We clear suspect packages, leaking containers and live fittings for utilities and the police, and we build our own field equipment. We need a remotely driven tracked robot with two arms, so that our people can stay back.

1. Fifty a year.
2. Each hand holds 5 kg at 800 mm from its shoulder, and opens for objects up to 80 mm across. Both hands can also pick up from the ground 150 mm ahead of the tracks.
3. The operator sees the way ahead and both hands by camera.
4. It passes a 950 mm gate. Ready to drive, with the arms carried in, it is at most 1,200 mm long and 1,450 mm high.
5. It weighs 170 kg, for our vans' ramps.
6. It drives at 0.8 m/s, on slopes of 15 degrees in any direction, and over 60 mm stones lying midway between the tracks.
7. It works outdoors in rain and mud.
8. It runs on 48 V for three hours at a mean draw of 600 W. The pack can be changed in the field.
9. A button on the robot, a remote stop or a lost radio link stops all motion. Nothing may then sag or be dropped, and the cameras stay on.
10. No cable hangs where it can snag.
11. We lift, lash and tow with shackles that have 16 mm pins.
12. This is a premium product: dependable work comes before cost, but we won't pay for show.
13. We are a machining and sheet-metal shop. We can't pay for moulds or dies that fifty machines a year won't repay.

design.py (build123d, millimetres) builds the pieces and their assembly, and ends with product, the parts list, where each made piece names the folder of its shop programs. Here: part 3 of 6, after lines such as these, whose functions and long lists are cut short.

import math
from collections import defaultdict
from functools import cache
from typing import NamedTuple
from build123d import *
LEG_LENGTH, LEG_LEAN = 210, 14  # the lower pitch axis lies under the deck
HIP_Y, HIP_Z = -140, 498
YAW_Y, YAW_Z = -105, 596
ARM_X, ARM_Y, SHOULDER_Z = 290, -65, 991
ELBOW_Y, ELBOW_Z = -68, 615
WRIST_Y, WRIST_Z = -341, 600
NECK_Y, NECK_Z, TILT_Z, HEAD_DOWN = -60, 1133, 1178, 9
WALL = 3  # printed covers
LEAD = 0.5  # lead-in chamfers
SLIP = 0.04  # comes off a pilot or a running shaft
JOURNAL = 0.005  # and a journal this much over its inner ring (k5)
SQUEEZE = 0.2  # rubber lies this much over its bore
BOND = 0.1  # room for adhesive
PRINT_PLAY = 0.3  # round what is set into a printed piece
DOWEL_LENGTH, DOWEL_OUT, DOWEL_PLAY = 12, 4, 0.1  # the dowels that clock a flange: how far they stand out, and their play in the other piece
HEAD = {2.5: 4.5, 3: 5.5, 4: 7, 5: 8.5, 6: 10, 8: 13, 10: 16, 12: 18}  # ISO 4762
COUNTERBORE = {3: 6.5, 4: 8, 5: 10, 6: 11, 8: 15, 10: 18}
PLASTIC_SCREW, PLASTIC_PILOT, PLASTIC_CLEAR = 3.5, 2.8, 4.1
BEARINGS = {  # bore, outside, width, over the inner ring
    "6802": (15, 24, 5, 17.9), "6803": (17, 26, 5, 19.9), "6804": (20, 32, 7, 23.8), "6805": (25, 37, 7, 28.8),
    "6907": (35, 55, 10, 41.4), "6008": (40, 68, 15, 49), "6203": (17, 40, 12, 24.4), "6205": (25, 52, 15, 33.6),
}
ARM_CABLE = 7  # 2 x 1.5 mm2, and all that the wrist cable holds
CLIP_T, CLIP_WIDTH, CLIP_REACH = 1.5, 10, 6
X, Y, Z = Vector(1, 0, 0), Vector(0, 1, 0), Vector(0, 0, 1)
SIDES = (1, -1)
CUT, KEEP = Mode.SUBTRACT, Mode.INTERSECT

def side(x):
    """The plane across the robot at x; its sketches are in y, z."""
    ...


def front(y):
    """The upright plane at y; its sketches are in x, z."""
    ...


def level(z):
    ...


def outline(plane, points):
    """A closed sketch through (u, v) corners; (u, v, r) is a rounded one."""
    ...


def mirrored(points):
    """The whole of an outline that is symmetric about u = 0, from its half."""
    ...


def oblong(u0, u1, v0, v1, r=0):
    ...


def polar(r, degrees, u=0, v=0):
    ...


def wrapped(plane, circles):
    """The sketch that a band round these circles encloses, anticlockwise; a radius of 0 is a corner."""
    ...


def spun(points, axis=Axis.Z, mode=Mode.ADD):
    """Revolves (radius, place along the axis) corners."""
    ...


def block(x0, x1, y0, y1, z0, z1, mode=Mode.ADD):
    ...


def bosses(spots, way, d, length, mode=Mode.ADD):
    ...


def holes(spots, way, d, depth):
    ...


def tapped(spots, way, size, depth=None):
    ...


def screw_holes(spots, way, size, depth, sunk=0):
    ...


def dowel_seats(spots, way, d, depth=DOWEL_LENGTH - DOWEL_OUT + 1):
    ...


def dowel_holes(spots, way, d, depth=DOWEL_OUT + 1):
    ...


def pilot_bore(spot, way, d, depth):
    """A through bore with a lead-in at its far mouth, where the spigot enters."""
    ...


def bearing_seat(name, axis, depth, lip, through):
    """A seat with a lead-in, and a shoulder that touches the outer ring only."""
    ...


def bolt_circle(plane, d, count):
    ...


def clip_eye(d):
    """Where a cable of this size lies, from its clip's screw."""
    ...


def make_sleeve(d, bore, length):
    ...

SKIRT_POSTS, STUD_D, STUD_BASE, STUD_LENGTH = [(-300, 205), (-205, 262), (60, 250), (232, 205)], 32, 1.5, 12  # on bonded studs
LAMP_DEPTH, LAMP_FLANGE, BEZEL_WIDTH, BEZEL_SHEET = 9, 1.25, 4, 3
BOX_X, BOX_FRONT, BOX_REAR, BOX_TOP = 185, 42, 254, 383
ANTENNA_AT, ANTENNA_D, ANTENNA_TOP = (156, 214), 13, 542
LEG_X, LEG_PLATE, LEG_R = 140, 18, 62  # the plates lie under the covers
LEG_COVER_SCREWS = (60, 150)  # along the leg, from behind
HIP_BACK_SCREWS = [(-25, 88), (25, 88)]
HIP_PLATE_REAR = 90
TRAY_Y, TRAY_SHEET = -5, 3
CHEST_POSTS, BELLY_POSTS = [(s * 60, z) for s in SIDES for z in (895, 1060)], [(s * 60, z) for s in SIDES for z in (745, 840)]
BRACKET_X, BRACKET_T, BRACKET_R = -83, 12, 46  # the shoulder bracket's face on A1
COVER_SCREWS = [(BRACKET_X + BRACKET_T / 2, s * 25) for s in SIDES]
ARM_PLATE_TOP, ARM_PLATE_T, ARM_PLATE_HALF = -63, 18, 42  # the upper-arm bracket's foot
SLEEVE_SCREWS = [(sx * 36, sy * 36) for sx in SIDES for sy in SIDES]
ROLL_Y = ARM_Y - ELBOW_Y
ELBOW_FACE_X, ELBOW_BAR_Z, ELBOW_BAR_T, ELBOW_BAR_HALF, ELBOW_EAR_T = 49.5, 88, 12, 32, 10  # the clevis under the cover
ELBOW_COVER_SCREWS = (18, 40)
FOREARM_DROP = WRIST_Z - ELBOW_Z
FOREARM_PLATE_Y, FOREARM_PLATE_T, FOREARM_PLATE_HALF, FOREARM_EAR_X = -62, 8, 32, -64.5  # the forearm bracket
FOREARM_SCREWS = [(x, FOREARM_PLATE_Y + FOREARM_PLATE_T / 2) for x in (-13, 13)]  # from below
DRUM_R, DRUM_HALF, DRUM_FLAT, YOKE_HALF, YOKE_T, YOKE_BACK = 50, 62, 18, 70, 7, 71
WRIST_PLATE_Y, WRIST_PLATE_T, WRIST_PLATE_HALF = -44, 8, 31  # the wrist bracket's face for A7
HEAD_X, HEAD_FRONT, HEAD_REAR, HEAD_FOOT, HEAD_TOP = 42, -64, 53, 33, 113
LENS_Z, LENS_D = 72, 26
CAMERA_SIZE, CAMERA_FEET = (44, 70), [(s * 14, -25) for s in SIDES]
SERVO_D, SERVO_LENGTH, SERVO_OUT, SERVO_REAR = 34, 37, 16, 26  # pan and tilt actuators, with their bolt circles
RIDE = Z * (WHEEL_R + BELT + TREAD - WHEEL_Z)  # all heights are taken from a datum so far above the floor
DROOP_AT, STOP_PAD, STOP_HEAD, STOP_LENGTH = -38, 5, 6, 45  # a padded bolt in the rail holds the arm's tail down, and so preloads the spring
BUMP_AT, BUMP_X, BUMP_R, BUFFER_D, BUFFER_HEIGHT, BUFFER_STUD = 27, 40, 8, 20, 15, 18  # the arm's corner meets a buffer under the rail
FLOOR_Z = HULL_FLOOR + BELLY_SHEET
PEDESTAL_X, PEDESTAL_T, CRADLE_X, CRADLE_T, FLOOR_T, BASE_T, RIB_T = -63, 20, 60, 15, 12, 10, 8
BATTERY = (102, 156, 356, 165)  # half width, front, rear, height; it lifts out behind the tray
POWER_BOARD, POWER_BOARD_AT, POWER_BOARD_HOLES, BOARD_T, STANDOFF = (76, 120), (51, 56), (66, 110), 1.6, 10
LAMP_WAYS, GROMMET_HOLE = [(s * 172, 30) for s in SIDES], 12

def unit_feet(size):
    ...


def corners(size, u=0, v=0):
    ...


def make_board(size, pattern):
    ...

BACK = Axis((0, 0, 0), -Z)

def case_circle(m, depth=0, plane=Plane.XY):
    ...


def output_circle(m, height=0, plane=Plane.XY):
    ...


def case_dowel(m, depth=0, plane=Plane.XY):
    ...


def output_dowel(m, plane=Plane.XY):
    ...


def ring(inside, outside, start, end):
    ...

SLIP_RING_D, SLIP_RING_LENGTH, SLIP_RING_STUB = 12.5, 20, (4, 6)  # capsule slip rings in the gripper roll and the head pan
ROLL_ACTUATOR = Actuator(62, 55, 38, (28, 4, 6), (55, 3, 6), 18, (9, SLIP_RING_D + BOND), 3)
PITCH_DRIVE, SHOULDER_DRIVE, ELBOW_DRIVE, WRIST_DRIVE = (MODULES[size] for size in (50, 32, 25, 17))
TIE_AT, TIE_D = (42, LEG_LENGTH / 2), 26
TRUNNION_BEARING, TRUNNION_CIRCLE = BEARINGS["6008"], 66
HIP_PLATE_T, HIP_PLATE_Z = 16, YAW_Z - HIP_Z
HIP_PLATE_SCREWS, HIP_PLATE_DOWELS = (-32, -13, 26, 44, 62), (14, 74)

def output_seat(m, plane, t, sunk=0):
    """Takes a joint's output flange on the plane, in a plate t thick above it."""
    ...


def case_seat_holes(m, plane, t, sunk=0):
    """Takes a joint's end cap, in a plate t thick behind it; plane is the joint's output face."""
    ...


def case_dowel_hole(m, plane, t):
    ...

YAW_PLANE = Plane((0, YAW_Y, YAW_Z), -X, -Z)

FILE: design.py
def make_hip_plate():
    low = HIP_PLATE_Z - HIP_PLATE_T
    with BuildPart() as part:
        extrude(outline(level(low), [(PEDESTAL_X, -46, 3), (-20, -46, 10), (44, -8, 20), (44, HIP_PLATE_REAR, 6), (PEDESTAL_X, HIP_PLATE_REAR, 3)]), HIP_PLATE_T, Z)
        output_seat(SHOULDER_DRIVE, Plane((0, YAW_Y - HIP_Y, HIP_PLATE_Z), -X, -Z), HIP_PLATE_T, 7)
        screw_holes([(PEDESTAL_X + PEDESTAL_T / 2, y, HIP_PLATE_Z) for y in HIP_PLATE_SCREWS], -Z, 8, HIP_PLATE_T, 8.5)
        dowel_holes([(PEDESTAL_X + PEDESTAL_T / 2, y, low) for y in HIP_PLATE_DOWELS], Z, 4, HIP_PLATE_T)
        tapped([(x, HIP_PLATE_REAR, z) for x, z in HIP_BACK_SCREWS], -Y, 4)
    return part.part


def make_trunnion():
    """z = 0 lies on the plate."""
    end, seat = PEDESTAL_X + LEG_X, (TRUNNION_BEARING[0] + JOURNAL) / 2
    top, spigot = end + TRUNNION_BEARING[2], (PITCH_DRIVE.boss[0] - SLIP) / 2
    with BuildPart() as part:
        spun([(14, -8), (spigot - LEAD, -8), (spigot, -8 + LEAD), (spigot, 0), (40, 0), (40, 8), (23, 8), (23, end), (seat, end), (seat, top - LEAD), (seat - LEAD, top), (14, top)])
        screw_holes(bolt_circle(Plane.XY, TRUNNION_CIRCLE, 4), Z, 6, 8)
    return part.part


def leg_plate(s):
    """The lower axis is x; the leg runs up z."""
    with BuildPart() as part:
        extrude(wrapped(side(s * LEG_X), [(0, 0, LEG_R), (0, LEG_LENGTH, LEG_R)]), LEG_PLATE, X * s)
        extrude(outline(side(s * LEG_X), oblong(-44, 22, 62, LEG_LENGTH - 62, 14)), LEG_PLATE - 3, X * s, mode=CUT)
        screw_holes([(s * LEG_X, *TIE_AT)], X * s, 10, LEG_PLATE)
        holes([(s * LEG_X, *TIE_AT)], X * s, TIE_D + 0.1, 3)
        tapped([(s * (LEG_X + LEG_PLATE / 2), LEG_R, z) for z in LEG_COVER_SCREWS], -Y, 4)
    return part.part


def make_drive_leg():
    with BuildPart() as part:
        add(leg_plate(1))
        for z in (0, LEG_LENGTH):
            output_seat(PITCH_DRIVE, Plane((LEG_X, 0, z), Y, X), LEG_PLATE)
    return part.part


def make_bearing_leg():
    with BuildPart() as part:
        add(leg_plate(-1))
        for z in (0, LEG_LENGTH):
            bearing_seat("6008", Axis((-LEG_X, 0, z), -X), TRUNNION_BEARING[2] + 0.5, 3, LEG_PLATE)
    return part.part


def make_leg_tie():
    half = LEG_X + 3
    with BuildPart() as part:
        spun([(0, -half), (TIE_D / 2 - LEAD, -half), (TIE_D / 2, LEAD - half), (TIE_D / 2, half - LEAD), (TIE_D / 2 - LEAD, half), (0, half)])
        for s in SIDES:
            tapped([(0, 0, s * half)], -Z * s, 10)
    return part.part


FRAME_X, FRAME_T, FRAME_BASE_T = ARM_X + BRACKET_X - SHOULDER_DRIVE.length, 8, 10
FRAME_FOOT = YAW_Z + SHOULDER_DRIVE.length
FRAME_SIDE_Z, FRAME_TOP = FRAME_FOOT + FRAME_BASE_T, NECK_Z - SERVO_LENGTH - FRAME_T
FRAME_FOOT_SCREWS, FRAME_TOP_SCREWS, FRAME_REAR_SCREWS = (-142, -105, -60, -20), (-88, -20), (760, 910, 1065)
FRAME_DOWELS, YAW_TAP_X = [(s * (FRAME_X - FRAME_T / 2), y) for s in SIDES for y in (-124, -40)], -71
CHEST_BOARD, CHEST_BOARD_HOLES, CHEST_BOARD_Z, ARM_FUSES = (130, 100), (120, 90), SHOULDER_Z - 2, [(s * 27, -6) for s in SIDES]
CHEST_UNITS = {"Inertial sensor": ((-30, 875), (34, 50, 16)), "Chest computer": ((0, 787), (100, 70, 28))}  # on the back plate: centre, size
LIGHT_STRIP_AT = (-17, 832)
SHOULDER_SEAL_AT, SHOULDER_SEAL_WIDTH = 60, 10  # wound on the housing, where the chest closes round it
FRAME_FRONT, FRAME_FRONT_SCREWS = -124, (955, 1015)
PAN_LEAD_Y, PAN_LEAD_HOLE = -85, 9
TRUNK_CLIP_D, TRUNK_CLIP_Z = 10, 910  # the trunk's cores lie loose from the yaw drive's output up to this clip, and twist along 350 mm
TRUNK_CLIP = Plane((-clip_eye(TRUNK_CLIP_D).X, TRAY_Y, TRUNK_CLIP_Z), X, -Y)


def make_torso_base():
    with BuildPart() as part:
        extrude(outline(level(FRAME_FOOT), [(-FRAME_X, -164, 12), (FRAME_X, -164, 12), (FRAME_X, TRAY_Y), (-FRAME_X, TRAY_Y)]), FRAME_BASE_T, Z)
        case_seat_holes(SHOULDER_DRIVE, YAW_PLANE, FRAME_BASE_T)
        screw_holes([(s * (FRAME_X - FRAME_T / 2), y, FRAME_FOOT) for s in SIDES for y in FRAME_FOOT_SCREWS], Z, 4, FRAME_BASE_T)
        dowel_seats([(*p, FRAME_FOOT) for p in FRAME_DOWELS], Z, 3, FRAME_BASE_T)
        holes([(YAW_TAP_X, YAW_Y, FRAME_FOOT)], Z, GROMMET_HOLE, FRAME_BASE_T)
    return part.part


def make_torso_side():
    """Both sides are alike; x = 0 is the middle of the plate."""
    x = -FRAME_T / 2
    with BuildPart() as part:
        extrude(outline(side(x), [(-152, FRAME_SIDE_Z), (TRAY_Y, FRAME_SIDE_Z), (TRAY_Y, FRAME_TOP), (-100, FRAME_TOP), (FRAME_FRONT, 1030, 30), (FRAME_FRONT, 935, 30)]), FRAME_T, X)
        extrude(outline(side(x), [(-122, 752, 12), (-28, 752, 12), (-28, 918, 12), (-102, 918, 12)]), FRAME_T, X, mode=CUT)
        plane = Plane((x, ARM_Y, SHOULDER_Z), Z, X)
        screw_holes(case_circle(SHOULDER_DRIVE, 0, plane), X, SHOULDER_DRIVE.case[1], FRAME_T)
        holes([plane.origin], X, SHOULDER_DRIVE.boss[0], FRAME_T)
        dowel_holes(case_dowel(SHOULDER_DRIVE, 0, plane), X, SHOULDER_DRIVE.dowel, FRAME_T)
        dowel_holes([(0, y, FRAME_SIDE_Z) for _, y in FRAME_DOWELS[:2]], Z, 3)
        tapped([(0, y, FRAME_SIDE_Z) for y in FRAME_FOOT_SCREWS], Z, 4)
        tapped([(0, y, FRAME_TOP) for y in FRAME_TOP_SCREWS], -Z, 4)
        tapped([(0, TRAY_Y, z) for z in FRAME_REAR_SCREWS], -Y, 4)
        tapped([(0, FRAME_FRONT, z) for z in FRAME_FRONT_SCREWS], Y, 4)
    return part.part


def make_torso_top():
    """It roofs the board: its pockets are blind."""
    with BuildPart() as part:
        extrude(outline(level(FRAME_TOP), oblong(-FRAME_X - 2, FRAME_X + 2, -100, TRAY_Y, 4)), FRAME_T, Z)
        for s in SIDES:
            extrude(outline(level(FRAME_TOP), oblong(s * 48 - 24, s * 48 + 24, -90, -15, 8)), FRAME_T - 2, Z, mode=CUT)
        screw_holes([(s * (FRAME_X - FRAME_T / 2), y, FRAME_TOP) for s in SIDES for y in FRAME_TOP_SCREWS], Z, 4, FRAME_T)
        screw_holes(bolt_circle(Plane((0, NECK_Y, FRAME_TOP)), SERVO_REAR, 4), Z, 3, FRAME_T)
        holes([(0, NECK_Y, FRAME_TOP)], Z, SLIP_RING_D + BOND, FRAME_T)
        holes([(0, PAN_LEAD_Y, FRAME_TOP)], Z, PAN_LEAD_HOLE, FRAME_T)
    return part.part


def make_torso_back():
    with BuildPart() as part:
        extrude(outline(front(TRAY_Y), oblong(-FRAME_X - 4, FRAME_X + 4, FRAME_SIDE_Z + 5, FRAME_TOP - 5, 6)), TRAY_SHEET, Y)
        extrude(outline(front(TRAY_Y), oblong(12, 48, 835, 925, 12)), TRAY_SHEET, Y, mode=CUT)
        tapped([TRUNK_CLIP.origin], Y, 4, TRAY_SHEET)
        screw_holes([(s * (FRAME_X - FRAME_T / 2), TRAY_Y, z) for s in SIDES for z in FRAME_REAR_SCREWS], Y, 4, TRAY_SHEET)
        holes([(x, TRAY_Y, z) for x, z in CHEST_POSTS + BELLY_POSTS], Y, PLASTIC_CLEAR, TRAY_SHEET)
        tapped([(x, TRAY_Y, z) for x, z in corners(CHEST_BOARD_HOLES, 0, CHEST_BOARD_Z)], Y, 3, TRAY_SHEET)
        screw_holes([(x + u, TRAY_Y, z + v) for (x, z), size in CHEST_UNITS.values() for u, v, _ in unit_feet(size)], Y, 4, TRAY_SHEET)
    return part.part

def make_torso_front():
    """With the back it closes a box between the shoulders."""
    with BuildPart() as part:
        extrude(outline(front(FRAME_FRONT), oblong(-FRAME_X - 4, FRAME_X + 4, FRAME_FRONT_SCREWS[0] - 9, FRAME_FRONT_SCREWS[1] + 9, 6)), TRAY_SHEET, -Y)
        screw_holes([(s * (FRAME_X - FRAME_T / 2), FRAME_FRONT, z) for s in SIDES for z in FRAME_FRONT_SCREWS], -Y, 4, TRAY_SHEET)
    return part.part


def make_chest_board():
    with BuildPart() as part:
        add(make_board(CHEST_BOARD, CHEST_BOARD_HOLES))
        holes([(*p, 0) for p in ARM_FUSES], Z, 2.4, BOARD_T)  # the fuse holders' pegs
    return part.part


# ================================================================ arm links
CORNER_R = 6.5  # inside the angle brackets
A2_Y = -69
A1_PLANE = Plane((BRACKET_X, 0, 0), Z, X)  # these two about the shoulder's centre
A2_PLANE = Plane((0, A2_Y, 0), -Z, -Y)
A3_OUTPUT = Plane((0, ROLL_Y, ELBOW_BAR_Z), X, -Z)  # these five about the elbow's centre
A3_PLANE = Plane(A3_OUTPUT.origin, polar(1, 210), -Z)  # its hatch faces the rear
A4_PLANE = Plane((ELBOW_FACE_X, 0, 0), Vector(0, FOREARM_PLATE_Y, FOREARM_DROP).normalized(), X)
A4_OUTPUT = Plane((ELBOW_FACE_X, 0, 0), Z, X)
A5_PLANE = Plane((0, FOREARM_PLATE_Y - WRIST_DRIVE.length, FOREARM_DROP), -X, -Y)
A6_Z = 34.5
A6_PLANE = Plane((0, 0, A6_Z), X, Z)  # these three about the wrist's centre
A6_OUTPUT = Plane((0, 0, A6_Z), Y, Z)
A7_PLANE = Plane((0, WRIST_PLATE_Y - ROLL_ACTUATOR.length, 0), X, -Y)
ARM_EAR_T = 10
SHOULDER_CLIP = Plane((BRACKET_X + BRACKET_T, 37, clip_eye(ARM_CABLE).X), -Z, X)
# From this clip the cable lies in a coil behind the shoulder roll, which draws it from 100 to 75 mm across as the arm lifts.
COIL_Y, COIL_R, COIL_INNER = 75, 50, 46


def make_shoulder_bracket():
    inner, ear, r = BRACKET_X + BRACKET_T, A2_Y - BRACKET_T, BRACKET_R
    with BuildPart() as part:
        extrude(outline(level(-r), [(BRACKET_X, ear), (r, ear), (r, A2_Y), (inner, A2_Y, CORNER_R + 4), (inner, 42), (BRACKET_X, 42)]), 2 * r, Z)
        extrude(wrapped(front(ear), [(0, 0, r), (BRACKET_X, r, 0), (BRACKET_X, -r, 0)]), 130, Y, mode=KEEP)
        output_seat(SHOULDER_DRIVE, A1_PLANE, BRACKET_T)
        screw_holes(output_circle(SHOULDER_DRIVE, BRACKET_T, A2_PLANE), Y, 6, BRACKET_T, 6.5)
        holes([(0, ear, 0)], Y, SHOULDER_DRIVE.pilot, BRACKET_T)
        dowel_holes(output_dowel(SHOULDER_DRIVE, A2_PLANE), -Y, SHOULDER_DRIVE.dowel, BRACKET_T)
        for s in SIDES:
            tapped([(x, y, s * r) for x, y in COVER_SCREWS], -Z * s, 4)
        tapped([SHOULDER_CLIP.origin], -X, 4, BRACKET_T)
    return part.part


ARM_TUBE_D, ARM_TUBE_CIRCLE = 58, 47
ARM_TUBE_DOWEL = (ARM_TUBE_CIRCLE / 2, 0, ARM_PLATE_TOP - ARM_PLATE_T)
ARM_CABLE_Y, ARM_CABLE_HOLE = A2_Y + SHOULDER_DRIVE.socket - 2, 14


def make_upper_arm_bracket():
    ear, low, half, r = A2_Y + SHOULDER_DRIVE.length, ARM_PLATE_TOP - ARM_PLATE_T, ARM_PLATE_HALF, SHOULDER_DRIVE.d / 2
    rear = ear + ARM_EAR_T
    with BuildPart() as part:
        extrude(outline(side(-r), [(-half, low), (rear, low), (rear, r), (ear, r), (ear, ARM_PLATE_TOP, CORNER_R), (-half, ARM_PLATE_TOP)]), 2 * r, X)
        with BuildSketch(front(rear)) as face:
            Circle(r)
            with Locations((0, low / 2)):
                Rectangle(2 * half, -low)
            fillet(face.vertices().filter_by(lambda v: low + 1 < v.Y < -1), 12)
        extrude(amount=110, mode=KEEP)
        screw_holes(case_circle(SHOULDER_DRIVE, SHOULDER_DRIVE.length + ARM_EAR_T, A2_PLANE), -Y, 5, ARM_EAR_T)
        holes([(0, rear, 0)], -Y, SHOULDER_DRIVE.boss[0], ARM_EAR_T)
        case_dowel_hole(SHOULDER_DRIVE, A2_PLANE, ARM_EAR_T)
        dowel_holes([ARM_TUBE_DOWEL], Z, 3, ARM_PLATE_T)
        screw_holes(bolt_circle(level(low), ARM_TUBE_CIRCLE, 6), Z, 5, ARM_PLATE_T)
        pilot_bore((0, 0, ARM_PLATE_TOP), -Z, 36, ARM_PLATE_T)
        holes([(x, y, low) for x, y in SLEEVE_SCREWS], Z, PLASTIC_CLEAR, ARM_PLATE_T)
        holes([(0, ARM_CABLE_Y, low)], Z, ARM_CABLE_HOLE, ARM_PLATE_T + CORNER_R)
    return part.part


ARM_TUBE_FOOT = ELBOW_Z + ELBOW_BAR_Z + ELBOW_DRIVE.length - SHOULDER_Z
ARM_TUBE_WINDOW = ARM_TUBE_FOOT + 58


def make_upper_arm_tube():
    """About the shoulder's centre."""
    top, foot, pilot = ARM_PLATE_TOP - ARM_PLATE_T, ARM_TUBE_FOOT, ELBOW_DRIVE.boss[0] / 2
    seat = Plane((0, 0, foot), A3_PLANE.x_dir, -Z)
    with BuildPart() as part:
        spun([(pilot + LEAD, foot), (ELBOW_DRIVE.d / 2, foot), (ELBOW_DRIVE.d / 2, foot + 7), (20, foot + 7), (20, top - 17), (ARM_TUBE_D / 2, top - 17), (ARM_TUBE_D / 2, top),
              (18 - SLIP / 2, top), (18 - SLIP / 2, top + 2.5), (17.5, top + 3), (15.5, top + 3), (15.5, foot + 9), (pilot, foot + 9), (pilot, foot + LEAD)])
        screw_holes(case_circle(ELBOW_DRIVE, 0, seat), Z, ELBOW_DRIVE.case[1], 7)
        dowel_holes(case_dowel(ELBOW_DRIVE, 0, seat), Z, ELBOW_DRIVE.dowel, 7)
        tapped(bolt_circle(level(top), ARM_TUBE_CIRCLE, 6), -Z, 5)
        dowel_seats([ARM_TUBE_DOWEL], -Z, 3)
        holes([(0, 20, ARM_TUBE_WINDOW)], -Y, 16, 10)
    return part.part


ELBOW_END_X, ELBOW_END_SCREWS = -66, [(ROLL_Y + dy, 70) for dy in (-22, 0, 22)]
ELBOW_END_DOWELS = [(ELBOW_END_X, ROLL_Y + s * 11, 70) for s in SIDES]
ELBOW_EAR_B, ELBOW_CABLE_Z, ELBOW_CABLE_HOLE = 8.5, 58, 14


def make_elbow_bracket():
    outer, under, half = ELBOW_FACE_X + ELBOW_EAR_T, ELBOW_BAR_Z - ELBOW_BAR_T, ELBOW_BAR_HALF
    with BuildPart() as part:
        extrude(outline(front(ROLL_Y - half), [(ELBOW_END_X, ELBOW_BAR_Z - 3), (ELBOW_END_X, 64), (ELBOW_END_X + 18, 64), (ELBOW_END_X + 18, under, CORNER_R), (ELBOW_FACE_X, under, CORNER_R),
                                               (ELBOW_FACE_X, -half), (outer, -half), (outer, ELBOW_BAR_Z), (ELBOW_END_X + 3, ELBOW_BAR_Z)]), 2 * half, Y)
        extrude(wrapped(side(outer), [(ROLL_Y, 0, half), (ROLL_Y + half, ELBOW_BAR_Z, 0), (ROLL_Y - half, ELBOW_BAR_Z, 0)]), 130, -X, mode=KEEP)
        output_seat(ELBOW_DRIVE, A3_OUTPUT, ELBOW_BAR_T)
        screw_holes(output_circle(ELBOW_DRIVE, 0, A4_OUTPUT), X, 6, ELBOW_EAR_T)
        holes([A4_OUTPUT.origin], X, ELBOW_DRIVE.pilot, ELBOW_EAR_T)
        dowel_holes(output_dowel(ELBOW_DRIVE, A4_OUTPUT), X, ELBOW_DRIVE.dowel, ELBOW_EAR_T)
        dowel_seats(ELBOW_END_DOWELS, X, 3)
        holes([(ELBOW_FACE_X, 0, ELBOW_CABLE_Z)], X, ELBOW_CABLE_HOLE, ELBOW_EAR_T)
        tapped([(ELBOW_END_X, y, z) for y, z in ELBOW_END_SCREWS], X, 5)
        tapped([(s * x, ROLL_Y + half, ELBOW_BAR_Z - ELBOW_BAR_T / 2) for s in SIDES for x in ELBOW_COVER_SCREWS], -Y, 4)
    return part.part


def make_elbow_ear():
    bearing = ELBOW_DRIVE.boss[2]
    with BuildPart() as part:
        extrude(wrapped(side(ELBOW_END_X), [(0, 0, 24), (ROLL_Y + 30, 60, 0), (ROLL_Y + 30, 78, 0), (ROLL_Y - 30, 78, 0), (ROLL_Y - 30, 60, 0)]), ELBOW_EAR_B - 0.2, -X)
        bearing_seat(bearing, Axis((ELBOW_END_X, 0, 0), -X), BEARINGS[bearing][2] + 0.2, 1.5, ELBOW_EAR_B)
        screw_holes([(ELBOW_END_X - ELBOW_EAR_B + 0.2, y, z) for y, z in ELBOW_END_SCREWS], X, 5, ELBOW_EAR_B, 5.3)
        dowel_holes(ELBOW_END_DOWELS, -X, 3, ELBOW_EAR_B)
    return part.part


FOREARM_CABLE = (-46.5, FOREARM_DROP + 1)


def make_forearm_bracket():
    t, half, r = FOREARM_PLATE_T, FOREARM_PLATE_HALF, ELBOW_DRIVE.d / 2
    ear, leg = FOREARM_EAR_X + t, FOREARM_PLATE_Y + t
    low, high = FOREARM_DROP - half, FOREARM_DROP + half
    with BuildPart() as part:
        extrude(outline(level(low), [(FOREARM_EAR_X, FOREARM_PLATE_Y), (half, FOREARM_PLATE_Y), (half, leg), (ear, leg, CORNER_R), (ear, r), (FOREARM_EAR_X, r)]), r - low, Z)
        with BuildSketch(side(FOREARM_EAR_X)) as face:
            Circle(r)
            add(outline(Plane.XY, [(FOREARM_PLATE_Y, low), (-20, low), (0, -r), (0, high), (FOREARM_PLATE_Y, high)]))
            fillet(face.vertices().sort_by_distance((-math.sqrt(r * r - high * high), high, 0))[0], 9)
        extrude(amount=100, mode=KEEP)
        extrude(outline(front(FOREARM_PLATE_Y), [(-70, low), (half, low, 14), (half, high, 14), (half - 15, high), (half - 15, 50), (-70, 50)]), 110, Y, mode=KEEP)
        screw_holes(case_circle(ELBOW_DRIVE, ELBOW_DRIVE.length, A4_PLANE), -X, 4, t)
        holes([(ear, 0, 0)], -X, ELBOW_DRIVE.boss[0], t)
        case_dowel_hole(ELBOW_DRIVE, A4_PLANE, t)
        holes(case_circle(ELBOW_DRIVE, ELBOW_DRIVE.length + t, A4_PLANE), X, COUNTERBORE[4] - 0.5, 4.2)
        case_seat_holes(WRIST_DRIVE, A5_PLANE, t)
        holes([(FOREARM_CABLE[0], FOREARM_PLATE_Y, FOREARM_CABLE[1])], Y, GROMMET_HOLE, t + CORNER_R)
        tapped([(x, y, low) for x, y in FOREARM_SCREWS], Z, 4, 9)
    return part.part


HUB_LENGTH = ELBOW_Y + A5_PLANE.origin.Y - WRIST_Y - YOKE_BACK
HUB_CIRCLE, HUB_GRIP, YOKE_BACK_T = 64, 12, 10
YOKE_LIP, YOKE_REBATE, YOKE_CHAMFER = 55, 65, (5, 9)  # the ear lies on a lip, against a rebate
YOKE_SCREWS = [(x, YOKE_LIP + 4.5) for x in (-36, -14, 14, 36)]
YOKE_CABLE_Y, YOKE_GROOVE_R, HUB_BORE = 60.5, 8.5, 14  # the cable rises in a groove, outside the sweep of the drum


def make_wrist_hub():
    """z = 0 lies on the output of A5."""
    pilot, end = WRIST_DRIVE.pilot / 2, HUB_LENGTH
    with BuildPart() as part:
        spun([(pilot + LEAD, 0), (20, 0), (20, end - 8.5), (46, end - 8.5), (46, end), (pilot - SLIP / 2, end), (pilot - SLIP / 2, end + 2.5), (pilot - LEAD, end + 3), (HUB_BORE / 2, end + 3), (HUB_BORE / 2, 4), (pilot, 4), (pilot, LEAD)])
        screw_holes(output_circle(WRIST_DRIVE, end), -Z, 4, end, end - HUB_GRIP)
        dowel_holes(output_dowel(WRIST_DRIVE), Z, WRIST_DRIVE.dowel)
        tapped(bolt_circle(level(end), HUB_CIRCLE, 4), -Z, 5, 8.5)
        dowel_seats([(HUB_CIRCLE / 2, 0, end)], -Z, 3, 8.5)
    return part.part


def yoke_outline(z, back):
    return wrapped(level(z), [(0, 0, DRUM_R), (DRUM_R, back, 0), (-DRUM_R, back, 0)])


def make_wrist_yoke():
    inner, floor = YOKE_BACK - YOKE_BACK_T, YOKE_T - YOKE_HALF
    bearing = WRIST_DRIVE.boss[2]
    with BuildPart() as part:
        back = [(YOKE_BACK - YOKE_CHAMFER[0], YOKE_HALF), (YOKE_BACK, YOKE_HALF - YOKE_CHAMFER[1])]
        extrude(outline(side(-DRUM_R), [(-DRUM_R, -YOKE_HALF), *[(y, -z) for y, z in back], *back[::-1], (YOKE_LIP, YOKE_HALF), (YOKE_LIP, 49), (inner, 43, CORNER_R), (inner, floor, CORNER_R), (-DRUM_R, floor)]), 2 * DRUM_R, X)
        extrude(yoke_outline(-YOKE_HALF, YOKE_BACK), 2 * YOKE_HALF, Z, mode=KEEP)
        block(-DRUM_R, DRUM_R, 0, YOKE_REBATE, -floor, YOKE_HALF, CUT)
        bearing_seat(bearing, Axis((0, 0, -YOKE_HALF), Z), BEARINGS[bearing][2], 1.5, YOKE_T)
        pilot_bore((0, inner, 0), Y, WRIST_DRIVE.pilot, YOKE_BACK_T)
        holes([(0, YOKE_REBATE - YOKE_GROOVE_R, 0)], Z, 2 * YOKE_GROOVE_R, YOKE_HALF)
        screw_holes(bolt_circle(front(inner), HUB_CIRCLE, 4), Y, 5, YOKE_BACK_T)
        dowel_holes([(-HUB_CIRCLE / 2, inner, 0)], Y, 3, YOKE_BACK_T)
        tapped([(x, y, -floor) for x, y in YOKE_SCREWS], -Z, 4)
    return part.part


def make_wrist_ear():
    with BuildPart() as part:
        extrude(yoke_outline(YOKE_HALF, YOKE_REBATE - 0.1), YOKE_T, -Z)
        screw_holes(output_circle(WRIST_DRIVE, YOKE_HALF - A6_Z, A6_OUTPUT), -Z, 4, YOKE_T, 4.2)
        screw_holes([(x, y, YOKE_HALF) for x, y in YOKE_SCREWS], -Z, 4, YOKE_T, 4.2)
        holes([(0, 0, YOKE_HALF - YOKE_T)], Z, WRIST_DRIVE.pilot, 3)
    return part.part


SPACER_LENGTH, SPACER_CABLE, SPACER_HOLE, SPACER_GROMMET = YOKE_HALF - YOKE_T - A6_Z, 22.5, 7.5, 10


def make_wrist_spacer():
    """z = 0 lies on the output of A6; the cable comes in along x."""
    pilot, end = WRIST_DRIVE.pilot / 2, SPACER_LENGTH
    with BuildPart() as part:
        spun([(pilot + LEAD, 0), (19, 0), (19, end), (pilot - SLIP / 2, end), (pilot - SLIP / 2, end + 2), (pilot - LEAD, end + 2.5), (6, end + 2.5), (6, end - 2), (pilot, end - 2), (pilot, LEAD)])
        screw_holes(output_circle(WRIST_DRIVE), Z, 4, end)
        dowel_holes(output_dowel(WRIST_DRIVE), Z, WRIST_DRIVE.dowel)
        holes([(19, 0, SPACER_CABLE)], -X, SPACER_HOLE, 12)
    return part.part


def make_wrist_bracket():
    t, r, waist, corner = WRIST_PLATE_T, WRIST_PLATE_HALF, 16, 4.5
    top = A6_Z - WRIST_DRIVE.length
    low, inner = top - t, WRIST_PLATE_Y + t

    def keyhole(plane, end, flats):
        with BuildSketch() as sketch:
            Circle(r + flats)
            Rectangle(2 * r, 2 * r, mode=KEEP)
            with Locations((0, end / 2)):
                Rectangle(2 * waist, -end)
            fillet(sketch.vertices().filter_by(lambda v: abs(abs(v.X) - waist) < 0.01 and end + 1 < v.Y < 0), 6.5)
        return plane * sketch.sketch

    with BuildPart() as part:
        extrude(keyhole(level(low), WRIST_PLATE_Y, 0), t, Z)
        extrude(keyhole(front(WRIST_PLATE_Y), low, 0.5), t, Y)
        extrude(outline(side(-waist), [(WRIST_PLATE_Y, low), (inner + corner + 0.5, low), (inner + corner + 0.5, top), (inner, top, corner), (inner, top + corner + 0.5), (WRIST_PLATE_Y, top + corner + 0.5)]), 2 * waist, X)
        screw_holes(case_circle(WRIST_DRIVE, WRIST_DRIVE.length + t, A6_PLANE), Z, 3, t)
        holes(case_circle(WRIST_DRIVE, WRIST_DRIVE.length + t, A6_PLANE), Z, 5.9, 3.2)
        holes([(0, 0, low)], Z, WRIST_DRIVE.boss[0], t)
        screw_holes(case_circle(ROLL_ACTUATOR, ROLL_ACTUATOR.length, A7_PLANE), Y, 3, t)
        holes([(0, WRIST_PLATE_Y, 0)], Y, 22, t)
        case_dowel_hole(WRIST_DRIVE, A6_PLANE, t)
        case_dowel_hole(ROLL_ACTUATOR, A7_PLANE, t)
        for s in SIDES:
            tapped([(s * r, WRIST_PLATE_Y + t / 2, 0)], -X * s, 4)
    return part.part


# ================================================================ gripper, about the output face of A7
GRIP_HALF, GRIP_STEP, GRIP_GAP, GRIP_WALL, GRIP_SKIRT, GRIP_SLOT, GRIP_NOSE = 40, 30, 16.2, 4, 21, -51, -98  # the steps have round inside corners
GRIP_SIDE, GRIP_BROW, NOSE_HALF = 38, -76, 32
STEP_X, STEP_Y = 22, -34
GRIP_SCREWS, GRIP_DOWELS = corners((65, 69)), [(s * 33, s * 22) for s in SIDES]  # they hold the whole gripper to its flange, and are reached along the steps
WORM_MODULE, WORM_D, WHEEL_TEETH, WHEEL_FACE, BACKLASH, DOWEL_R = 1.5, 25, 25, 12, 0.15, 11.5
WORM_ANGLE = math.degrees(math.asin(WORM_MODULE / WORM_D))
WORM_LEAD = math.pi * WORM_MODULE / math.cos(math.radians(WORM_ANGLE))
WHEEL_PITCH_R = WORM_LEAD * WHEEL_TEETH / math.tau
DOWEL_ANGLE = -90 / WHEEL_TEETH  # a quarter tooth, so that one wheel serves both sides
INNER_PIVOT, PIVOT_STEP = (round(WORM_D / 2 + WHEEL_PITCH_R, 1), -75), (26, 15)
OUTER_PIVOT = (INNER_PIVOT[0] + PIVOT_STEP[0], INNER_PIVOT[1] + PIVOT_STEP[1])
LINK_LENGTH, LINK_R, LINK_HALF, LINK_WEB, LINK_OPEN, LINK_SHUT, FORK, FORK_DEPTHS, PIN = 52, 6.5, 16, 5, 41, -18, 12.4, (24, 21.5), 6
FINGER_FACE, FINGER_TIP, FINGER_HALF, PAD_T, PAD_LENGTH, PAD_FROM = -12, -48, 11, 3, 38, 2
TOOL_HOLE, GUIDE_HOLES, GUIDE_FORK, TIP_HOLE = 3.2, (12, 34), 14, 12  # small holes in the outer links and the fingertips
GRIP_MOTOR_D, GRIP_MOTOR, GRIP_SHAFT, GRIP_MOTOR_CIRCLE = 53, (-10, -53), 8, 28  # a flat geared servo motor
GRIP_BORE = GRIP_MOTOR_D + 1
MOTOR_BAR_T, MOTOR_BAR_END, MOTOR_BAR_HALF = 3, 9, 14
WORM_FACE, WORM_HUB, WORM_HUB_R, SHAFT_FLAT = 20, 8, 9, 3.5
WORM_PHASE = (LINK_OPEN - DOWEL_ANGLE - 270) * WHEEL_TEETH / 360 % 1  # of a turn, so that it meshes with the open fingers
WORM_SCREW = Vector(WORM_HUB_R, 0, (WORM_FACE + WORM_HUB) / 2)
THRUST_D, THRUST_T, THRUST_SINK, NOSE_T = 16, 5, 4, 10  # thrust ball bearing F8-16M
NOSE_AT = INNER_PIVOT[1] - WORM_FACE / 2 - THRUST_T + THRUST_SINK
BAR_SCREW_Y, NOSE_SCREW_Y, STEADY_SCREWS = GRIP_MOTOR[1] - MOTOR_BAR_END / 2, NOSE_AT - NOSE_T / 2, (-15, -29)
GRIP_OUTPUT = Plane((0, 0, 0), Z, -Y)
EYE_SCREWS, EYE_AT, EYE_DOWN, EYE_D, EYE_LENGTH = [(s * 15, -30) for s in SIDES], (-66, 51), 5, 16, 22
EYE_LEAD_Y = -7.5


def make_gripper_flange():
    """It stays on the roll actuator's output."""
    with BuildPart() as part:
        block(-GRIP_SIDE, GRIP_SIDE, -GRIP_WALL, GRIP_SKIRT, -GRIP_HALF, GRIP_HALF)
        holes([(0, GRIP_SKIRT, 0)], -Y, ROLL_ACTUATOR.d + 3, GRIP_SKIRT)
        output_seat(ROLL_ACTUATOR, GRIP_OUTPUT, GRIP_WALL)
        tapped([(x, -GRIP_WALL, z) for x, z in GRIP_SCREWS], Y, 4, 14)
        dowel_seats([(x, -GRIP_WALL, z) for x, z in GRIP_DOWELS], Y, 3)
    return part.part


def make_gripper_body():
    (x, y), (u, v) = INNER_PIVOT, OUTER_PIVOT
    with BuildPart() as part:
        extrude(outline(level(-GRIP_HALF), mirrored([(13, GRIP_NOSE, 4), (18, y - 10, 7), (x + 8, y - 10, 10), (u + 9, v - 7, 9), (u + 9, v + 8, 9), (GRIP_SIDE, v + 22, 11), (GRIP_SIDE, -GRIP_WALL)])), 2 * GRIP_HALF, Z)
        block(-70, 70, GRIP_NOSE, GRIP_SLOT, -GRIP_GAP, GRIP_GAP, CUT)
        for z in SIDES:
            block(-70, 70, GRIP_NOSE, GRIP_BROW, z * NOSE_HALF, z * GRIP_HALF, CUT)
            for s in SIDES:
                extrude(outline(level(z * GRIP_HALF), [(s * STEP_X, -110), (s * STEP_X, STEP_Y, 6.2), (s * 80, STEP_Y), (s * 80, -110)]), GRIP_HALF - GRIP_STEP, -Z * z, mode=CUT)
        holes([(0, -GRIP_WALL, 0)], -Y, GRIP_BORE, 100)
        screw_holes([(x, -GRIP_WALL, z) for x, z in GRIP_SCREWS], -Y, 4, -STEP_Y - GRIP_WALL)
        dowel_holes([(x, -GRIP_WALL, z) for x, z in GRIP_DOWELS], -Y, 3)
        dowel_seats([(s * x, y, -GRIP_HALF) for s in SIDES for x, y in (INNER_PIVOT, OUTER_PIVOT)], Z, PIN, 2 * GRIP_HALF)
        for s in SIDES:
            screw_holes([(0, BAR_SCREW_Y, s * GRIP_HALF)], -Z * s, 4, GRIP_HALF - GRIP_GAP, GRIP_HALF - NOSE_HALF)
            screw_holes([(0, NOSE_SCREW_Y, s * NOSE_HALF)], -Z * s, 4, NOSE_HALF - GRIP_GAP)
            tapped([(s * GRIP_SIDE, y, 0) for y in STEADY_SCREWS], -X * s, 4, 14)
        holes([(0, EYE_LEAD_Y, GRIP_HALF)], -Z, 3.5, GRIP_HALF - GRIP_GAP)
        tapped([(x, y, GRIP_HALF) for x, y in EYE_SCREWS], -Z, 3)
    return part.part


def make_finger_link():
    """It turns about z, and runs along x; its web lies on the outer side, +y, clear of the worm wheel."""
    with BuildPart() as part:
        extrude(wrapped(level(-LINK_HALF), [(0, 0, LINK_R), (LINK_LENGTH, 0, LINK_R)]), 2 * LINK_HALF, Z)
        for x, depth in zip((0, LINK_LENGTH), FORK_DEPTHS):
            extrude(outline(front(-LINK_R), oblong(x - depth, x + depth, -FORK / 2, FORK / 2, 3.5)), 2 * LINK_R, Y, mode=CUT)
        block(0, LINK_LENGTH, -LINK_R, LINK_R - LINK_WEB, -FORK / 2, FORK / 2, CUT)
        holes([(x, 0, -LINK_HALF) for x in (0, LINK_LENGTH)], Z, PIN + 0.05, 2 * LINK_HALF)
        dowel_seats([(DOWEL_R, 0, -LINK_HALF)], Z, 4, 2 * LINK_HALF)
    return part.part


def make_guide_link():
    """The outer link of a finger; its web, +y, is closed up to the fork."""
    with BuildPart() as part:
        extrude(wrapped(level(-LINK_HALF), [(0, 0, LINK_R), (LINK_LENGTH, 0, LINK_R)]), 2 * LINK_HALF, Z)
        extrude(outline(front(-LINK_R), oblong(LINK_LENGTH - GUIDE_FORK, LINK_LENGTH + GUIDE_FORK, -FORK / 2, FORK / 2, 3.5)), 2 * LINK_R, Y, mode=CUT)
        block(-LINK_R, LINK_LENGTH, -LINK_R, LINK_R - LINK_WEB, -FORK / 2, FORK / 2, CUT)  # room for the worm wheel
        holes([(x, 0, -LINK_HALF) for x in (0, LINK_LENGTH)], Z, PIN + 0.05, 2 * LINK_HALF)
        holes([(x, LINK_R, 0) for x in GUIDE_HOLES], -Y, TOOL_HOLE, LINK_WEB)
    return part.part


def make_finger():
    """About its inner pin."""
    (u, v), root = PIVOT_STEP, -9
    with BuildPart() as part:
        extrude(outline(level(-FINGER_HALF), [(FINGER_FACE, FINGER_TIP, 2), (-1, FINGER_TIP, 4), (10, -9, 9), (u + 10, v - 3, 7), (u + 3, v + 10, 7), (FINGER_FACE, 3, 7)]), 2 * FINGER_HALF, Z)
        for s in SIDES:
            block(-20, 50, root, 40, s * WHEEL_FACE / 2, s * FINGER_HALF, CUT)
        dowel_seats([(0, 0, -FINGER_HALF), (u, v, -FINGER_HALF)], Z, PIN, 2 * FINGER_HALF)
        holes([(FINGER_FACE, FINGER_TIP + TIP_HOLE, 0)], X, TOOL_HOLE, 2 * FINGER_HALF)
    return part.part


def make_finger_pad():
    with BuildPart() as part:
        extrude(outline(Plane.XY, oblong(0, PAD_LENGTH, 1 - FINGER_HALF, FINGER_HALF - 1, 2)), PAD_T, Z)
        holes([(TIP_HOLE - PAD_FROM, 0, 0)], Z, TOOL_HOLE, PAD_T)
    return part.part


def make_worm_wheel():
    """Its rim is throated round the worm."""
    pitch, pressure = WHEEL_PITCH_R, math.radians(20)
    base, tip, root = pitch * math.cos(pressure), pitch + 1.5 * WORM_MODULE, pitch - 1.25 * WORM_MODULE
    involute = lambda r: math.tan(math.acos(min(base / r, 1))) - math.acos(min(base / r, 1))
    half = lambda r: math.degrees((WORM_LEAD / 2 - BACKLASH) / (2 * pitch) + involute(pitch) - involute(r))
    twist = math.degrees(WHEEL_FACE * math.tan(math.radians(WORM_ANGLE)) / pitch)
    radii, step = (root, pitch, tip), 360 / WHEEL_TEETH
    with BuildSketch(level(-WHEEL_FACE / 2)) as teeth:
        with BuildLine():
            for turn in (k * step - twist / 2 for k in range(WHEEL_TEETH)):
                for s in SIDES:
                    ThreePointArc(*[polar(r, turn + s * half(r)) for r in radii])
                Line(polar(tip, turn - half(tip)), polar(tip, turn + half(tip)))
                Line(polar(root, turn + half(root)), polar(root, turn + step - half(root)))
        make_face()
    with BuildPart() as part:
        add(Solid.extrude_linear_with_rotation(teeth.sketch.face(), (0, 0, 0), (0, 0, WHEEL_FACE), twist))
        Torus(pitch + WORM_D / 2, WORM_D / 2 - WORM_MODULE, rotation=(0, 0, step / 2), mode=CUT)
        holes([(0, 0, -WHEEL_FACE / 2)], Z, PIN + 0.05, WHEEL_FACE)
        holes([(*polar(DOWEL_R, DOWEL_ANGLE), -WHEEL_FACE / 2)], Z, 4, WHEEL_FACE)
    return part.part


def make_worm():
    """Right-handed; z = 0 is the middle of its thread."""
    tip, root, half, bore = WORM_D / 2 + WORM_MODULE, WORM_D / 2 - 1.25 * WORM_MODULE, WORM_FACE / 2, (GRIP_SHAFT + 0.02) / 2
    flank = lambda r: WORM_LEAD / 4 + 0.03 + (r - WORM_D / 2) * math.tan(math.radians(20))
    with BuildPart() as turn:
        sweep(outline(Plane.XZ, [(r, s * flank(r)) for r, s in ((root, -1), (tip + 0.3, -1), (tip + 0.3, 1), (root, 1))]), Edge.make_helix(WORM_LEAD, WORM_LEAD, root), is_frenet=True)
    with BuildPart() as part:
        spun(oblong(bore, tip, -half, half))
        for k in range(-3, 4):
            add(turn.part.moved(Pos(0, 0, (k - WORM_PHASE) * WORM_LEAD)), mode=CUT)
        spun(oblong(bore, WORM_HUB_R, half, half + WORM_HUB))
        tapped([WORM_SCREW], -X, 4, WORM_HUB_R)
    return part.part


def bore_bar(half, t, screw):
    """A bar across the body's bore, with a screw in each end; z = 0 is its rear face."""
    Cylinder((GRIP_BORE - 2 * SLIP) / 2, t, align=(Align.CENTER, Align.CENTER, Align.MIN))
    block(-half, half, -GRIP_BORE, GRIP_BORE, 0, t, KEEP)
    for s in SIDES:
        tapped([(0, s * GRIP_BORE / 2, t / 2)], -Y * s, 4, screw)


def make_motor_bar():
    """The gearmotor's face is screwed to it."""
    with BuildPart() as part:
        bore_bar(MOTOR_BAR_HALF, MOTOR_BAR_END, 12)
        block(-MOTOR_BAR_HALF, MOTOR_BAR_HALF, -MOTOR_BAR_HALF, MOTOR_BAR_HALF, MOTOR_BAR_T, MOTOR_BAR_END, CUT)
        holes([(0, 0, 0)], Z, 2 * GRIP_SHAFT, MOTOR_BAR_T)
        screw_holes(bolt_circle(Plane.XY, GRIP_MOTOR_CIRCLE, 4), Z, 3, MOTOR_BAR_T)
    return part.part


def make_worm_bearing():
    """It bears the shaft's end and seats the thrust bearing, which takes the grip's force."""
    with BuildPart() as part:
        bore_bar(THRUST_D / 2 + 2, NOSE_T, 12)
        holes([(0, 0, 0)], Z, GRIP_SHAFT + 0.05, NOSE_T)
        holes([(0, 0, 0)], Z, THRUST_D + 0.1, THRUST_SINK)
    return part.part


def make_thrust_shaft_ring():
    """With the ball cage."""
    return ring(GRIP_SHAFT + 0.02, THRUST_D - 0.2, -THRUST_T, -1.3)


def make_thrust_housing_ring():
    return ring(GRIP_SHAFT + 0.2, THRUST_D, -1.3, 0)


def make_grip_motor():
    """z = 0 is its face."""
    with BuildPart() as part:
        bosses([(0, 0, 0)], -Z, GRIP_MOTOR_D, GRIP_MOTOR[0] - GRIP_MOTOR[1])
        bosses([(0, 0, 0)], Z, 2 * GRIP_SHAFT - SLIP, 2)
        holes([(0, 0, 2)], -Z, GRIP_SHAFT + 0.05, 14)
        tapped(bolt_circle(Plane.XY, GRIP_MOTOR_CIRCLE, 4), -Z, 3)
    return part.part


def make_grip_motor_shaft():
    with BuildPart() as part:
        spun(oblong(0, GRIP_SHAFT / 2, -11.9, GRIP_MOTOR[1] - NOSE_AT + NOSE_T - 0.5))
        block(SHAFT_FLAT, GRIP_SHAFT, -GRIP_SHAFT, GRIP_SHAFT, 4, 14, CUT)
    return part.part


EYE_WAY = Vector(0, *polar(1, 180 + EYE_DOWN))


def make_camera_bracket():
    with BuildPart() as part:
        extrude(outline(side(-11), [(-73, GRIP_HALF), (-2, GRIP_HALF), (-6, 51, 4), (-25, 60, 10), (-35, 73, 7), (-50, 73, 12), (-67, 63, 4)]), 22, X)
        extrude(outline(side(-17), [(GRIP_NOSE + 2, NOSE_HALF + 4.5), (GRIP_BROW - 1, GRIP_HALF), (-66, GRIP_HALF), (-66, GRIP_HALF + 2.5), (GRIP_BROW - 1, GRIP_HALF + 2.5), (GRIP_NOSE + 2, NOSE_HALF + 7)]), 34, X)  # an apron over the nose
        for s in SIDES:
            extrude(outline(level(NOSE_HALF), oblong(s * 11.5 - 2, s * 11.5 + 2, GRIP_NOSE + 6, GRIP_BROW - 2, 1.9)), 12, Z, mode=CUT)
        extrude(outline(level(GRIP_HALF), oblong(-20, 20, -37, -23, 4)), 4, Z)
        holes([Vector(0, *EYE_AT) + EYE_WAY * 35], -EYE_WAY, EYE_D + 2 * PRINT_PLAY, EYE_LENGTH + 35)
        extrude(outline(side(-3), [(-47, GRIP_HALF), (-5, GRIP_HALF), (-8, 49), (-27, 58), (-34, 65), (-47, 65)]), 6, X, mode=CUT)
        screw_holes([(x, y, GRIP_HALF) for x, y in EYE_SCREWS], Z, 3, 4)
    return part.part


# ================================================================ standard and bought parts
def make_screw(size, length):
    """ISO 4762."""
    with BuildPart() as part:
        spun([(0, -length), (size / 2, -length), (size / 2, 0), (HEAD[size] / 2, 0), (HEAD[size] / 2, size), (0, size)])
        extrude(outline(level(size), [polar(size * 0.47, 60 * k) for k in range(6)]), size * 0.55, -Z, mode=CUT)
    return part.part


BUTTON = {3: (5.7, 1.65), 4: (7.6, 2.2), 5: (9.5, 2.75), 6: (10.5, 3.3), 8: (14, 4.4)}


def make_button_screw(size, length):
    """ISO 7380."""
    d, height = BUTTON[size]
    with BuildPart() as part:
        spun([(0, -length), (size / 2, -length), (size / 2, 0), (d / 2, 0), (d / 2, 0.15 * height), (0.45 * d, 0.4 * height), (0.2 * d, height), (0, height)])
        extrude(outline(level(height), [polar(size * 0.33, 60 * k) for k in range(6)]), height * 0.6, -Z, mode=CUT)
    return part.part


def make_tapping_screw(length):
    r = PLASTIC_SCREW / 2
    with BuildPart() as part:
        spun([(0, -length), (0.35, -length), (r, 2.8 - length), (r, 0), (3.3, 0), (3.3, 1.7), (2.25, 2.9), (0, 2.9)])
    return part.part


def make_nut(size, flats, height):
    with BuildPart() as part:
        extrude(outline(Plane.XY, [polar(flats / math.sqrt(3), 60 * k) for k in range(6)]), height, Z)
        holes([(0, 0, 0)], Z, size, height)
    return part.part


def make_bolt(size, length, flats, height):
    """ISO 4017."""
    with BuildPart() as part:
        extrude(outline(Plane.XY, [polar(flats / math.sqrt(3), 60 * k) for k in range(6)]), height, Z)
        bosses([(0, 0, 0)], -Z, size, length)
    return part.part


def make_pin(d, length):
    """ISO 2338."""
    with BuildPart() as part:
        spun([(0, 0), (0.4 * d, 0), (d / 2, 0.1 * d), (d / 2, length - 0.1 * d), (0.4 * d, length), (0, length)])
    return part.part


def make_set_screw(size, length):
    with BuildPart() as part:
        spun([(0, 0), (size / 2, 0), (size / 2, length - 0.6), (size / 2 - 0.6, length), (0, length)], BACK)
    return part.part


def make_inner_ring(name):
    bore, _, width, over = BEARINGS[name]
    return make_sleeve(over, bore, width)


def make_outer_ring(name):
    _, outside, width, over = BEARINGS[name]
    return make_sleeve(outside, over + 0.5, width)


def make_o_ring(bore, cord):
    with BuildPart() as part:
        Torus((bore + cord) / 2, cord / 2)
    return part.part


def make_cable_clip(d):
    """A P-clip; its screw is z, and the cable runs along y."""
    with BuildPart() as part:
        x, _, z = clip_eye(d)
        block(-CLIP_WIDTH / 2, x, -CLIP_WIDTH / 2, CLIP_WIDTH / 2, 0, 2 * CLIP_T)
        bosses([(x, -CLIP_WIDTH / 2, z)], Y, 2 * z, CLIP_WIDTH)
        holes([(x, -CLIP_WIDTH / 2, z)], Y, d, CLIP_WIDTH)
        screw_holes([(0, 0, 0)], Z, 4, 2 * CLIP_T)
    return part.part


def make_unit(size):
    """A boxed unit with two tapped holes in its base."""
    with BuildPart() as part:
        extrude(outline(Plane.XY, oblong(-size[0] / 2, size[0] / 2, -size[1] / 2, size[1] / 2, 3)), size[2], Z)
        if size[0] > 100:  # cooling ribs
            with Locations((0, 0, size[2])), GridLocations(10, 0, int(size[0] / 10) - 2, 1):
                Box(6, size[1], 12, mode=CUT)
        tapped(unit_feet(size), Z, 4)
    return part.part


RADIO_SIZE = (118, 90, 26)


def make_battery():
    half, start, end, height = BATTERY
    top, middle = FLOOR_Z + height, (start + end) / 2
    with BuildPart() as part:
        extrude(outline(level(FLOOR_Z), oblong(-half, half, start, end, 8)), height, Z)
        extrude(outline(front(middle - 10), mirrored([(68, top), (68, top + 40, 16)])), 20, Y)  # handle
        extrude(outline(front(middle - 10), mirrored([(57, top), (57, top + 30, 8)])), 20, Y, mode=CUT)
        block(-30, 18, start + 4, start + 34, top, top + 32)  # plug
    return part.part


def make_stop_bolt():
    """z = 0 is the face of its pad."""
    with BuildPart() as part:
        bosses([(0, 0, 0)], Z, 18, STOP_PAD)
        extrude(outline(level(STOP_PAD), [polar(19 / math.sqrt(3), 60 * k) for k in range(6)]), STOP_HEAD, Z)
        bosses([(0, 0, STOP_PAD + STOP_HEAD)], Z, 10, STOP_LENGTH)
    return part.part


def make_buffer():
    with BuildPart() as part:
        spun([(0, -BUFFER_HEIGHT), (BUFFER_D / 2, -BUFFER_HEIGHT), (BUFFER_D / 2, 0), (3, 0), (3, BUFFER_STUD), (0, BUFFER_STUD)])
    return part.part


def make_wing_nut():
    """DIN 315 M6."""
    with BuildPart() as part:
        spun([(3, 0), (6, 0), (4.8, 7.8), (3, 7.8)])
        for s in SIDES:
            extrude(outline(front(-1.2), [(s * 4, 2.8), (s * 11.5, 7.5), (s * 15, 13.8), (s * 10, 15.6), (s * 4, 7.8)]), 2.4, Y)
    return part.part


def make_rod(d, length):
    with BuildPart() as part:
        bosses([(0, 0, 0)], -Z, d, length)
    return part.part


def make_panel_part(head):
    """For a 22 mm panel hole; z = 0 is the panel's face."""
    with BuildPart() as part:
        spun([(0, -34), (9.5, -34), (9.5, -16), (11, -16), (11, 0), (15, 0), (15, 4), *head])
    return part.part


def make_stop_button():
    return make_panel_part([(9, 4), (9, 14), (20, 14), (20, 21), (14, 25), (0, 25)])


def make_main_switch():
    with BuildPart() as part:
        add(make_panel_part([(12, 4), (12, 8), (0, 8)]))
        block(-3, 3, -14, 14, 8, 20)
    return part.part


def make_charging_socket():
    return make_panel_part([(13, 4), (13, 14), (0, 14)])


def make_bonding_stud():
    with BuildPart() as part:
        spun([(0, 0), (STUD_D / 2, 0), (STUD_D / 2, STUD_BASE), (3, STUD_BASE), (3, STUD_BASE + STUD_LENGTH), (0, STUD_BASE + STUD_LENGTH)])
    return part.part

def make_light_strip():
    with BuildPart() as part:
        block(-5, 5, -90, 90, 0, 2.5)
    return part.part


def make_light_band(d):
    return make_sleeve(d + 4, d + BOND, 10)


GASKETS, GASKET_T = {12: 15, 20: 25, 22: 30}, 1.2  # bore: outside


def make_gasket(thread):
    return make_sleeve(GASKETS[thread], thread, GASKET_T)


def make_gland(thread):
    with BuildPart() as part:
        spun([(thread / 2 - 3, -8), (thread / 2, -8), (thread / 2, 0), (thread * 0.66, 0), (thread * 0.66, 3.5), (thread * 0.48, 3.5), (thread * 0.48, 5.5), (thread * 0.66, 5.5), (thread * 0.66, thread + 4), (thread * 0.48, thread + 9), (thread / 2 - 3, thread + 9)])
    return part.part


def make_antenna():
    r, top = ANTENNA_D / 2, ANTENNA_TOP - BOX_TOP + 2
    with BuildPart() as part:
        spun([(0, -12), (4, -12), (4, 0), (r + 1, 0), (r + 1, 12), (r, 14), (r, top, 3), (0, top)])
    return part.part


def make_lamp(d):
    with BuildPart() as part:
        spun([(0, -LAMP_DEPTH), (d / 2 - LAMP_FLANGE, -LAMP_DEPTH), (d / 2 - LAMP_FLANGE, 0), (d / 2, 0), (d / 2, 0.6), (d / 2 - 1.5, 1.2), (0, 1.2)])
    return part.part


def make_head_camera():
    """About the tilt axis."""
    half, start = CAMERA_SIZE[0] / 2, HEAD_FRONT + 14
    with BuildPart() as part:
        block(-half, half, start, start + CAMERA_SIZE[1], LENS_Z - half, LENS_Z + half)
        bosses([(0, start, LENS_Z)], -Y, LENS_D - 4, 10)
        tapped([(x, y, LENS_Z - half) for x, y in CAMERA_FEET], Z, 3)
    return part.part


def make_head_window():
    with BuildPart() as part:
        Cylinder(LENS_D / 2 - 1 - PRINT_PLAY, WALL, align=(Align.CENTER, Align.CENTER, Align.MIN))
    return part.part


def make_gripper_camera():
    with BuildPart() as part:
        spun([(0, -EYE_LENGTH), (EYE_D / 2, -EYE_LENGTH), (EYE_D / 2, 5), (5, 5), (4, 7), (0, 7)])
    return part.part


# ================================================================ where each copy goes, and in what order
places, bodies = defaultdict(list), defaultdict(list, hull=[])
joins, joints, couples, loops, drives, springs, stops, cables, tools = ([] for _ in range(9))
SCREW_LENGTHS = (6, 8, 10, 12, 16, 20, 25, 30, 35, 40, 45, 50, 55)
HOME = Plane.XY
side_plates = {}
CHEST_PLUGS = {
    "in": (0, -32), "signals": (-30, -42), "yaw": (-48, -32), "left": (48, 2), "right": (-48, 2), "head": (2.5, 24), "sensor": (20, 24), "left light": (36, 24), "right light": (-36, 24), "computer": (0, 40),
    "left wrist": (33.5, 4.5), "right wrist": (-33.5, 4.5),
}
POWER_PLUGS = {
    "inlet": (-30, -22), "computer": (24, -46), "radio": (24, -34), "lamps": (24, -22), "torso": (24, -10),
    "button": (-31, 18), "remote stop": (-31, 42), "contactor 1": (30, 18), "contactor 2": (30, 42), "sense": (8, 55.5),
}


def listed(vector):
    return [round(v, 3) + 0.0 for v in Vector(vector)]


def standing(point):
    return listed(Vector(point) + RIDE)


def frame(origin, z_dir=Z, x_dir=None):
    return Plane(Vector(origin), x_dir=x_dir, z_dir=z_dir) if x_dir else Plane(Vector(origin), z_dir=z_dir)


def within(outer, inner):
    """The plane inner, given in outer's coordinates, in the robot's."""
    return Plane(outer.location * inner.location)


def turned(plane, way):
    return plane.from_local_coords(way) - plane.origin


def put(piece, plane, body):
    places[piece].append(Pos(RIDE) * plane.location)
    bodies[body].append(f"{piece}-{len(places[piece])}")
    return bodies[body][-1]


def copies(piece, shape):
    return [place * shape for place in places[piece]]


class Bench:
    """The steps that build one group."""

    def __init__(self, name):
        self.name, self.steps = name, []

    def fit(self, names, *path):
        """path: the moves that would take the copies out again."""
        step = {"put": names if isinstance(names, list) else [names]}
        if len(path) == 1:
            step.update({"from": listed(path[0].normalized()), "travel": round(path[0].length, 1)})
        elif path:
            step["path"] = [listed(move) for move in path]
        self.steps.append(step)
        return names

    def add(self, piece, plane, body, *path, join=None):
        name = self.fit(put(piece, plane, body), *path)
        if join:
            joins.append([name, *join])
        return name

    def wind(self, piece, plane, body, onto):
        self.steps.append({"put": [put(piece, plane, body)], "in_place": "wound"})
        joins.append([bodies[body][-1], onto, "glue"])

    def take(self, other, *path):
        self.steps.append({"group": other.name, "steps": other.steps})
        self.fit("@" + other.name, *path)

    def fasten(self, piece, body, plane, seats, way, travel):
        """Tracks shake: every machine screw gets medium thread lock, which also seals the hull's tapped holes."""
        way, piece = turned(plane, way).normalized(), piece + ", thread lock" * ("crew M" in piece)
        return self.fit([put(piece, frame(plane.from_local_coords(seat), -way), body) for seat in seats], -way * (travel + 2))

    def screws(self, body, plane, seats, way, size, grip, deep=None, kind="Screw", travel=0):
        """Screws whose heads bear on the seats; they pass grip, and then at most deep, or about two diameters, of thread."""
        length = max(n for n in SCREW_LENGTHS if n <= grip + (deep or 2.2 * size))
        return self.fasten(f"{kind} M{size}x{length}", body, plane, seats, way, travel or length)

    def tapping(self, body, plane, seats, way, length=13, travel=0):
        return self.fasten(f"Tapping screw 3.5x{length}", body, plane, seats, way, travel or length)

    def through_wall(self, piece, nut, thread, plane, wall):
        """A gland, switch or socket on its gasket, with its nut behind the wall; plane is the wall's face."""
        out = plane.z_dir
        self.add(f"Gasket {thread}", plane, "hull", out * 10)
        self.add(piece, plane.offset(GASKET_T - SQUEEZE), "hull", out * 40)
        self.add(nut, frame(plane.origin - out * wall, -out), "hull", -out * 36)

    def sealing_washers(self, size, seats):
        """Under the heads of screws that come up through the hull's skin; gives the heads' seats."""
        self.fit([put(f"Sealing washer M{size}", frame(seat, -Z), "hull") for seat in seats], -Z * 45)
        return [Vector(seat) - Z for seat in seats]

    def grommet(self, body, plane, bore, length, wall):
        """Its collar lies on the plane."""
        return self.add(f"Grommet {bore}x{length}", plane, body, plane.z_dir * (length + 4), join=(wall, "press"))

    def clip(self, body, plane, d, thread):
        """A cable clip on the plane, screwed into so much thread."""
        self.add(f"Cable clip {d}", plane, body, plane.z_dir * 20)
        self.screws(body, plane, [(0, 0, 2 * CLIP_T)], -Z, 4, 2 * CLIP_T, thread)

    def dowels(self, d, body, plane, seats, way, into, length=DOWEL_LENGTH, out=DOWEL_OUT, how="press"):
        """Pins that are pressed into a piece, or bonded into a bought unit, and stand out of its face at the seats."""
        way = turned(plane, way)
        names = self.fit([put(f"Pin {d}x{length}", frame(plane.from_local_coords(seat) - way * (length - out), way), body) for seat in seats], way * (length + 2))
        joins.extend([name, into, how] for name in names)

    def bearing(self, name, plane, inner, outer, *path):
        return self.fit([put(f"Bearing {name} inner", plane, inner), put(f"Bearing {name} outer", plane, outer)], *path)


def pressed(rings, shaft, seat):
    joins.extend([ring, mate, "press"] for ring, mate in zip(rings, (shaft, seat)))


def hinge(name, on, moves, at, axis, **more):
    joints.append({"name": name, "type": "hinge", "on": on, "moves": moves, "at": standing(at), "axis": listed(axis), **more})
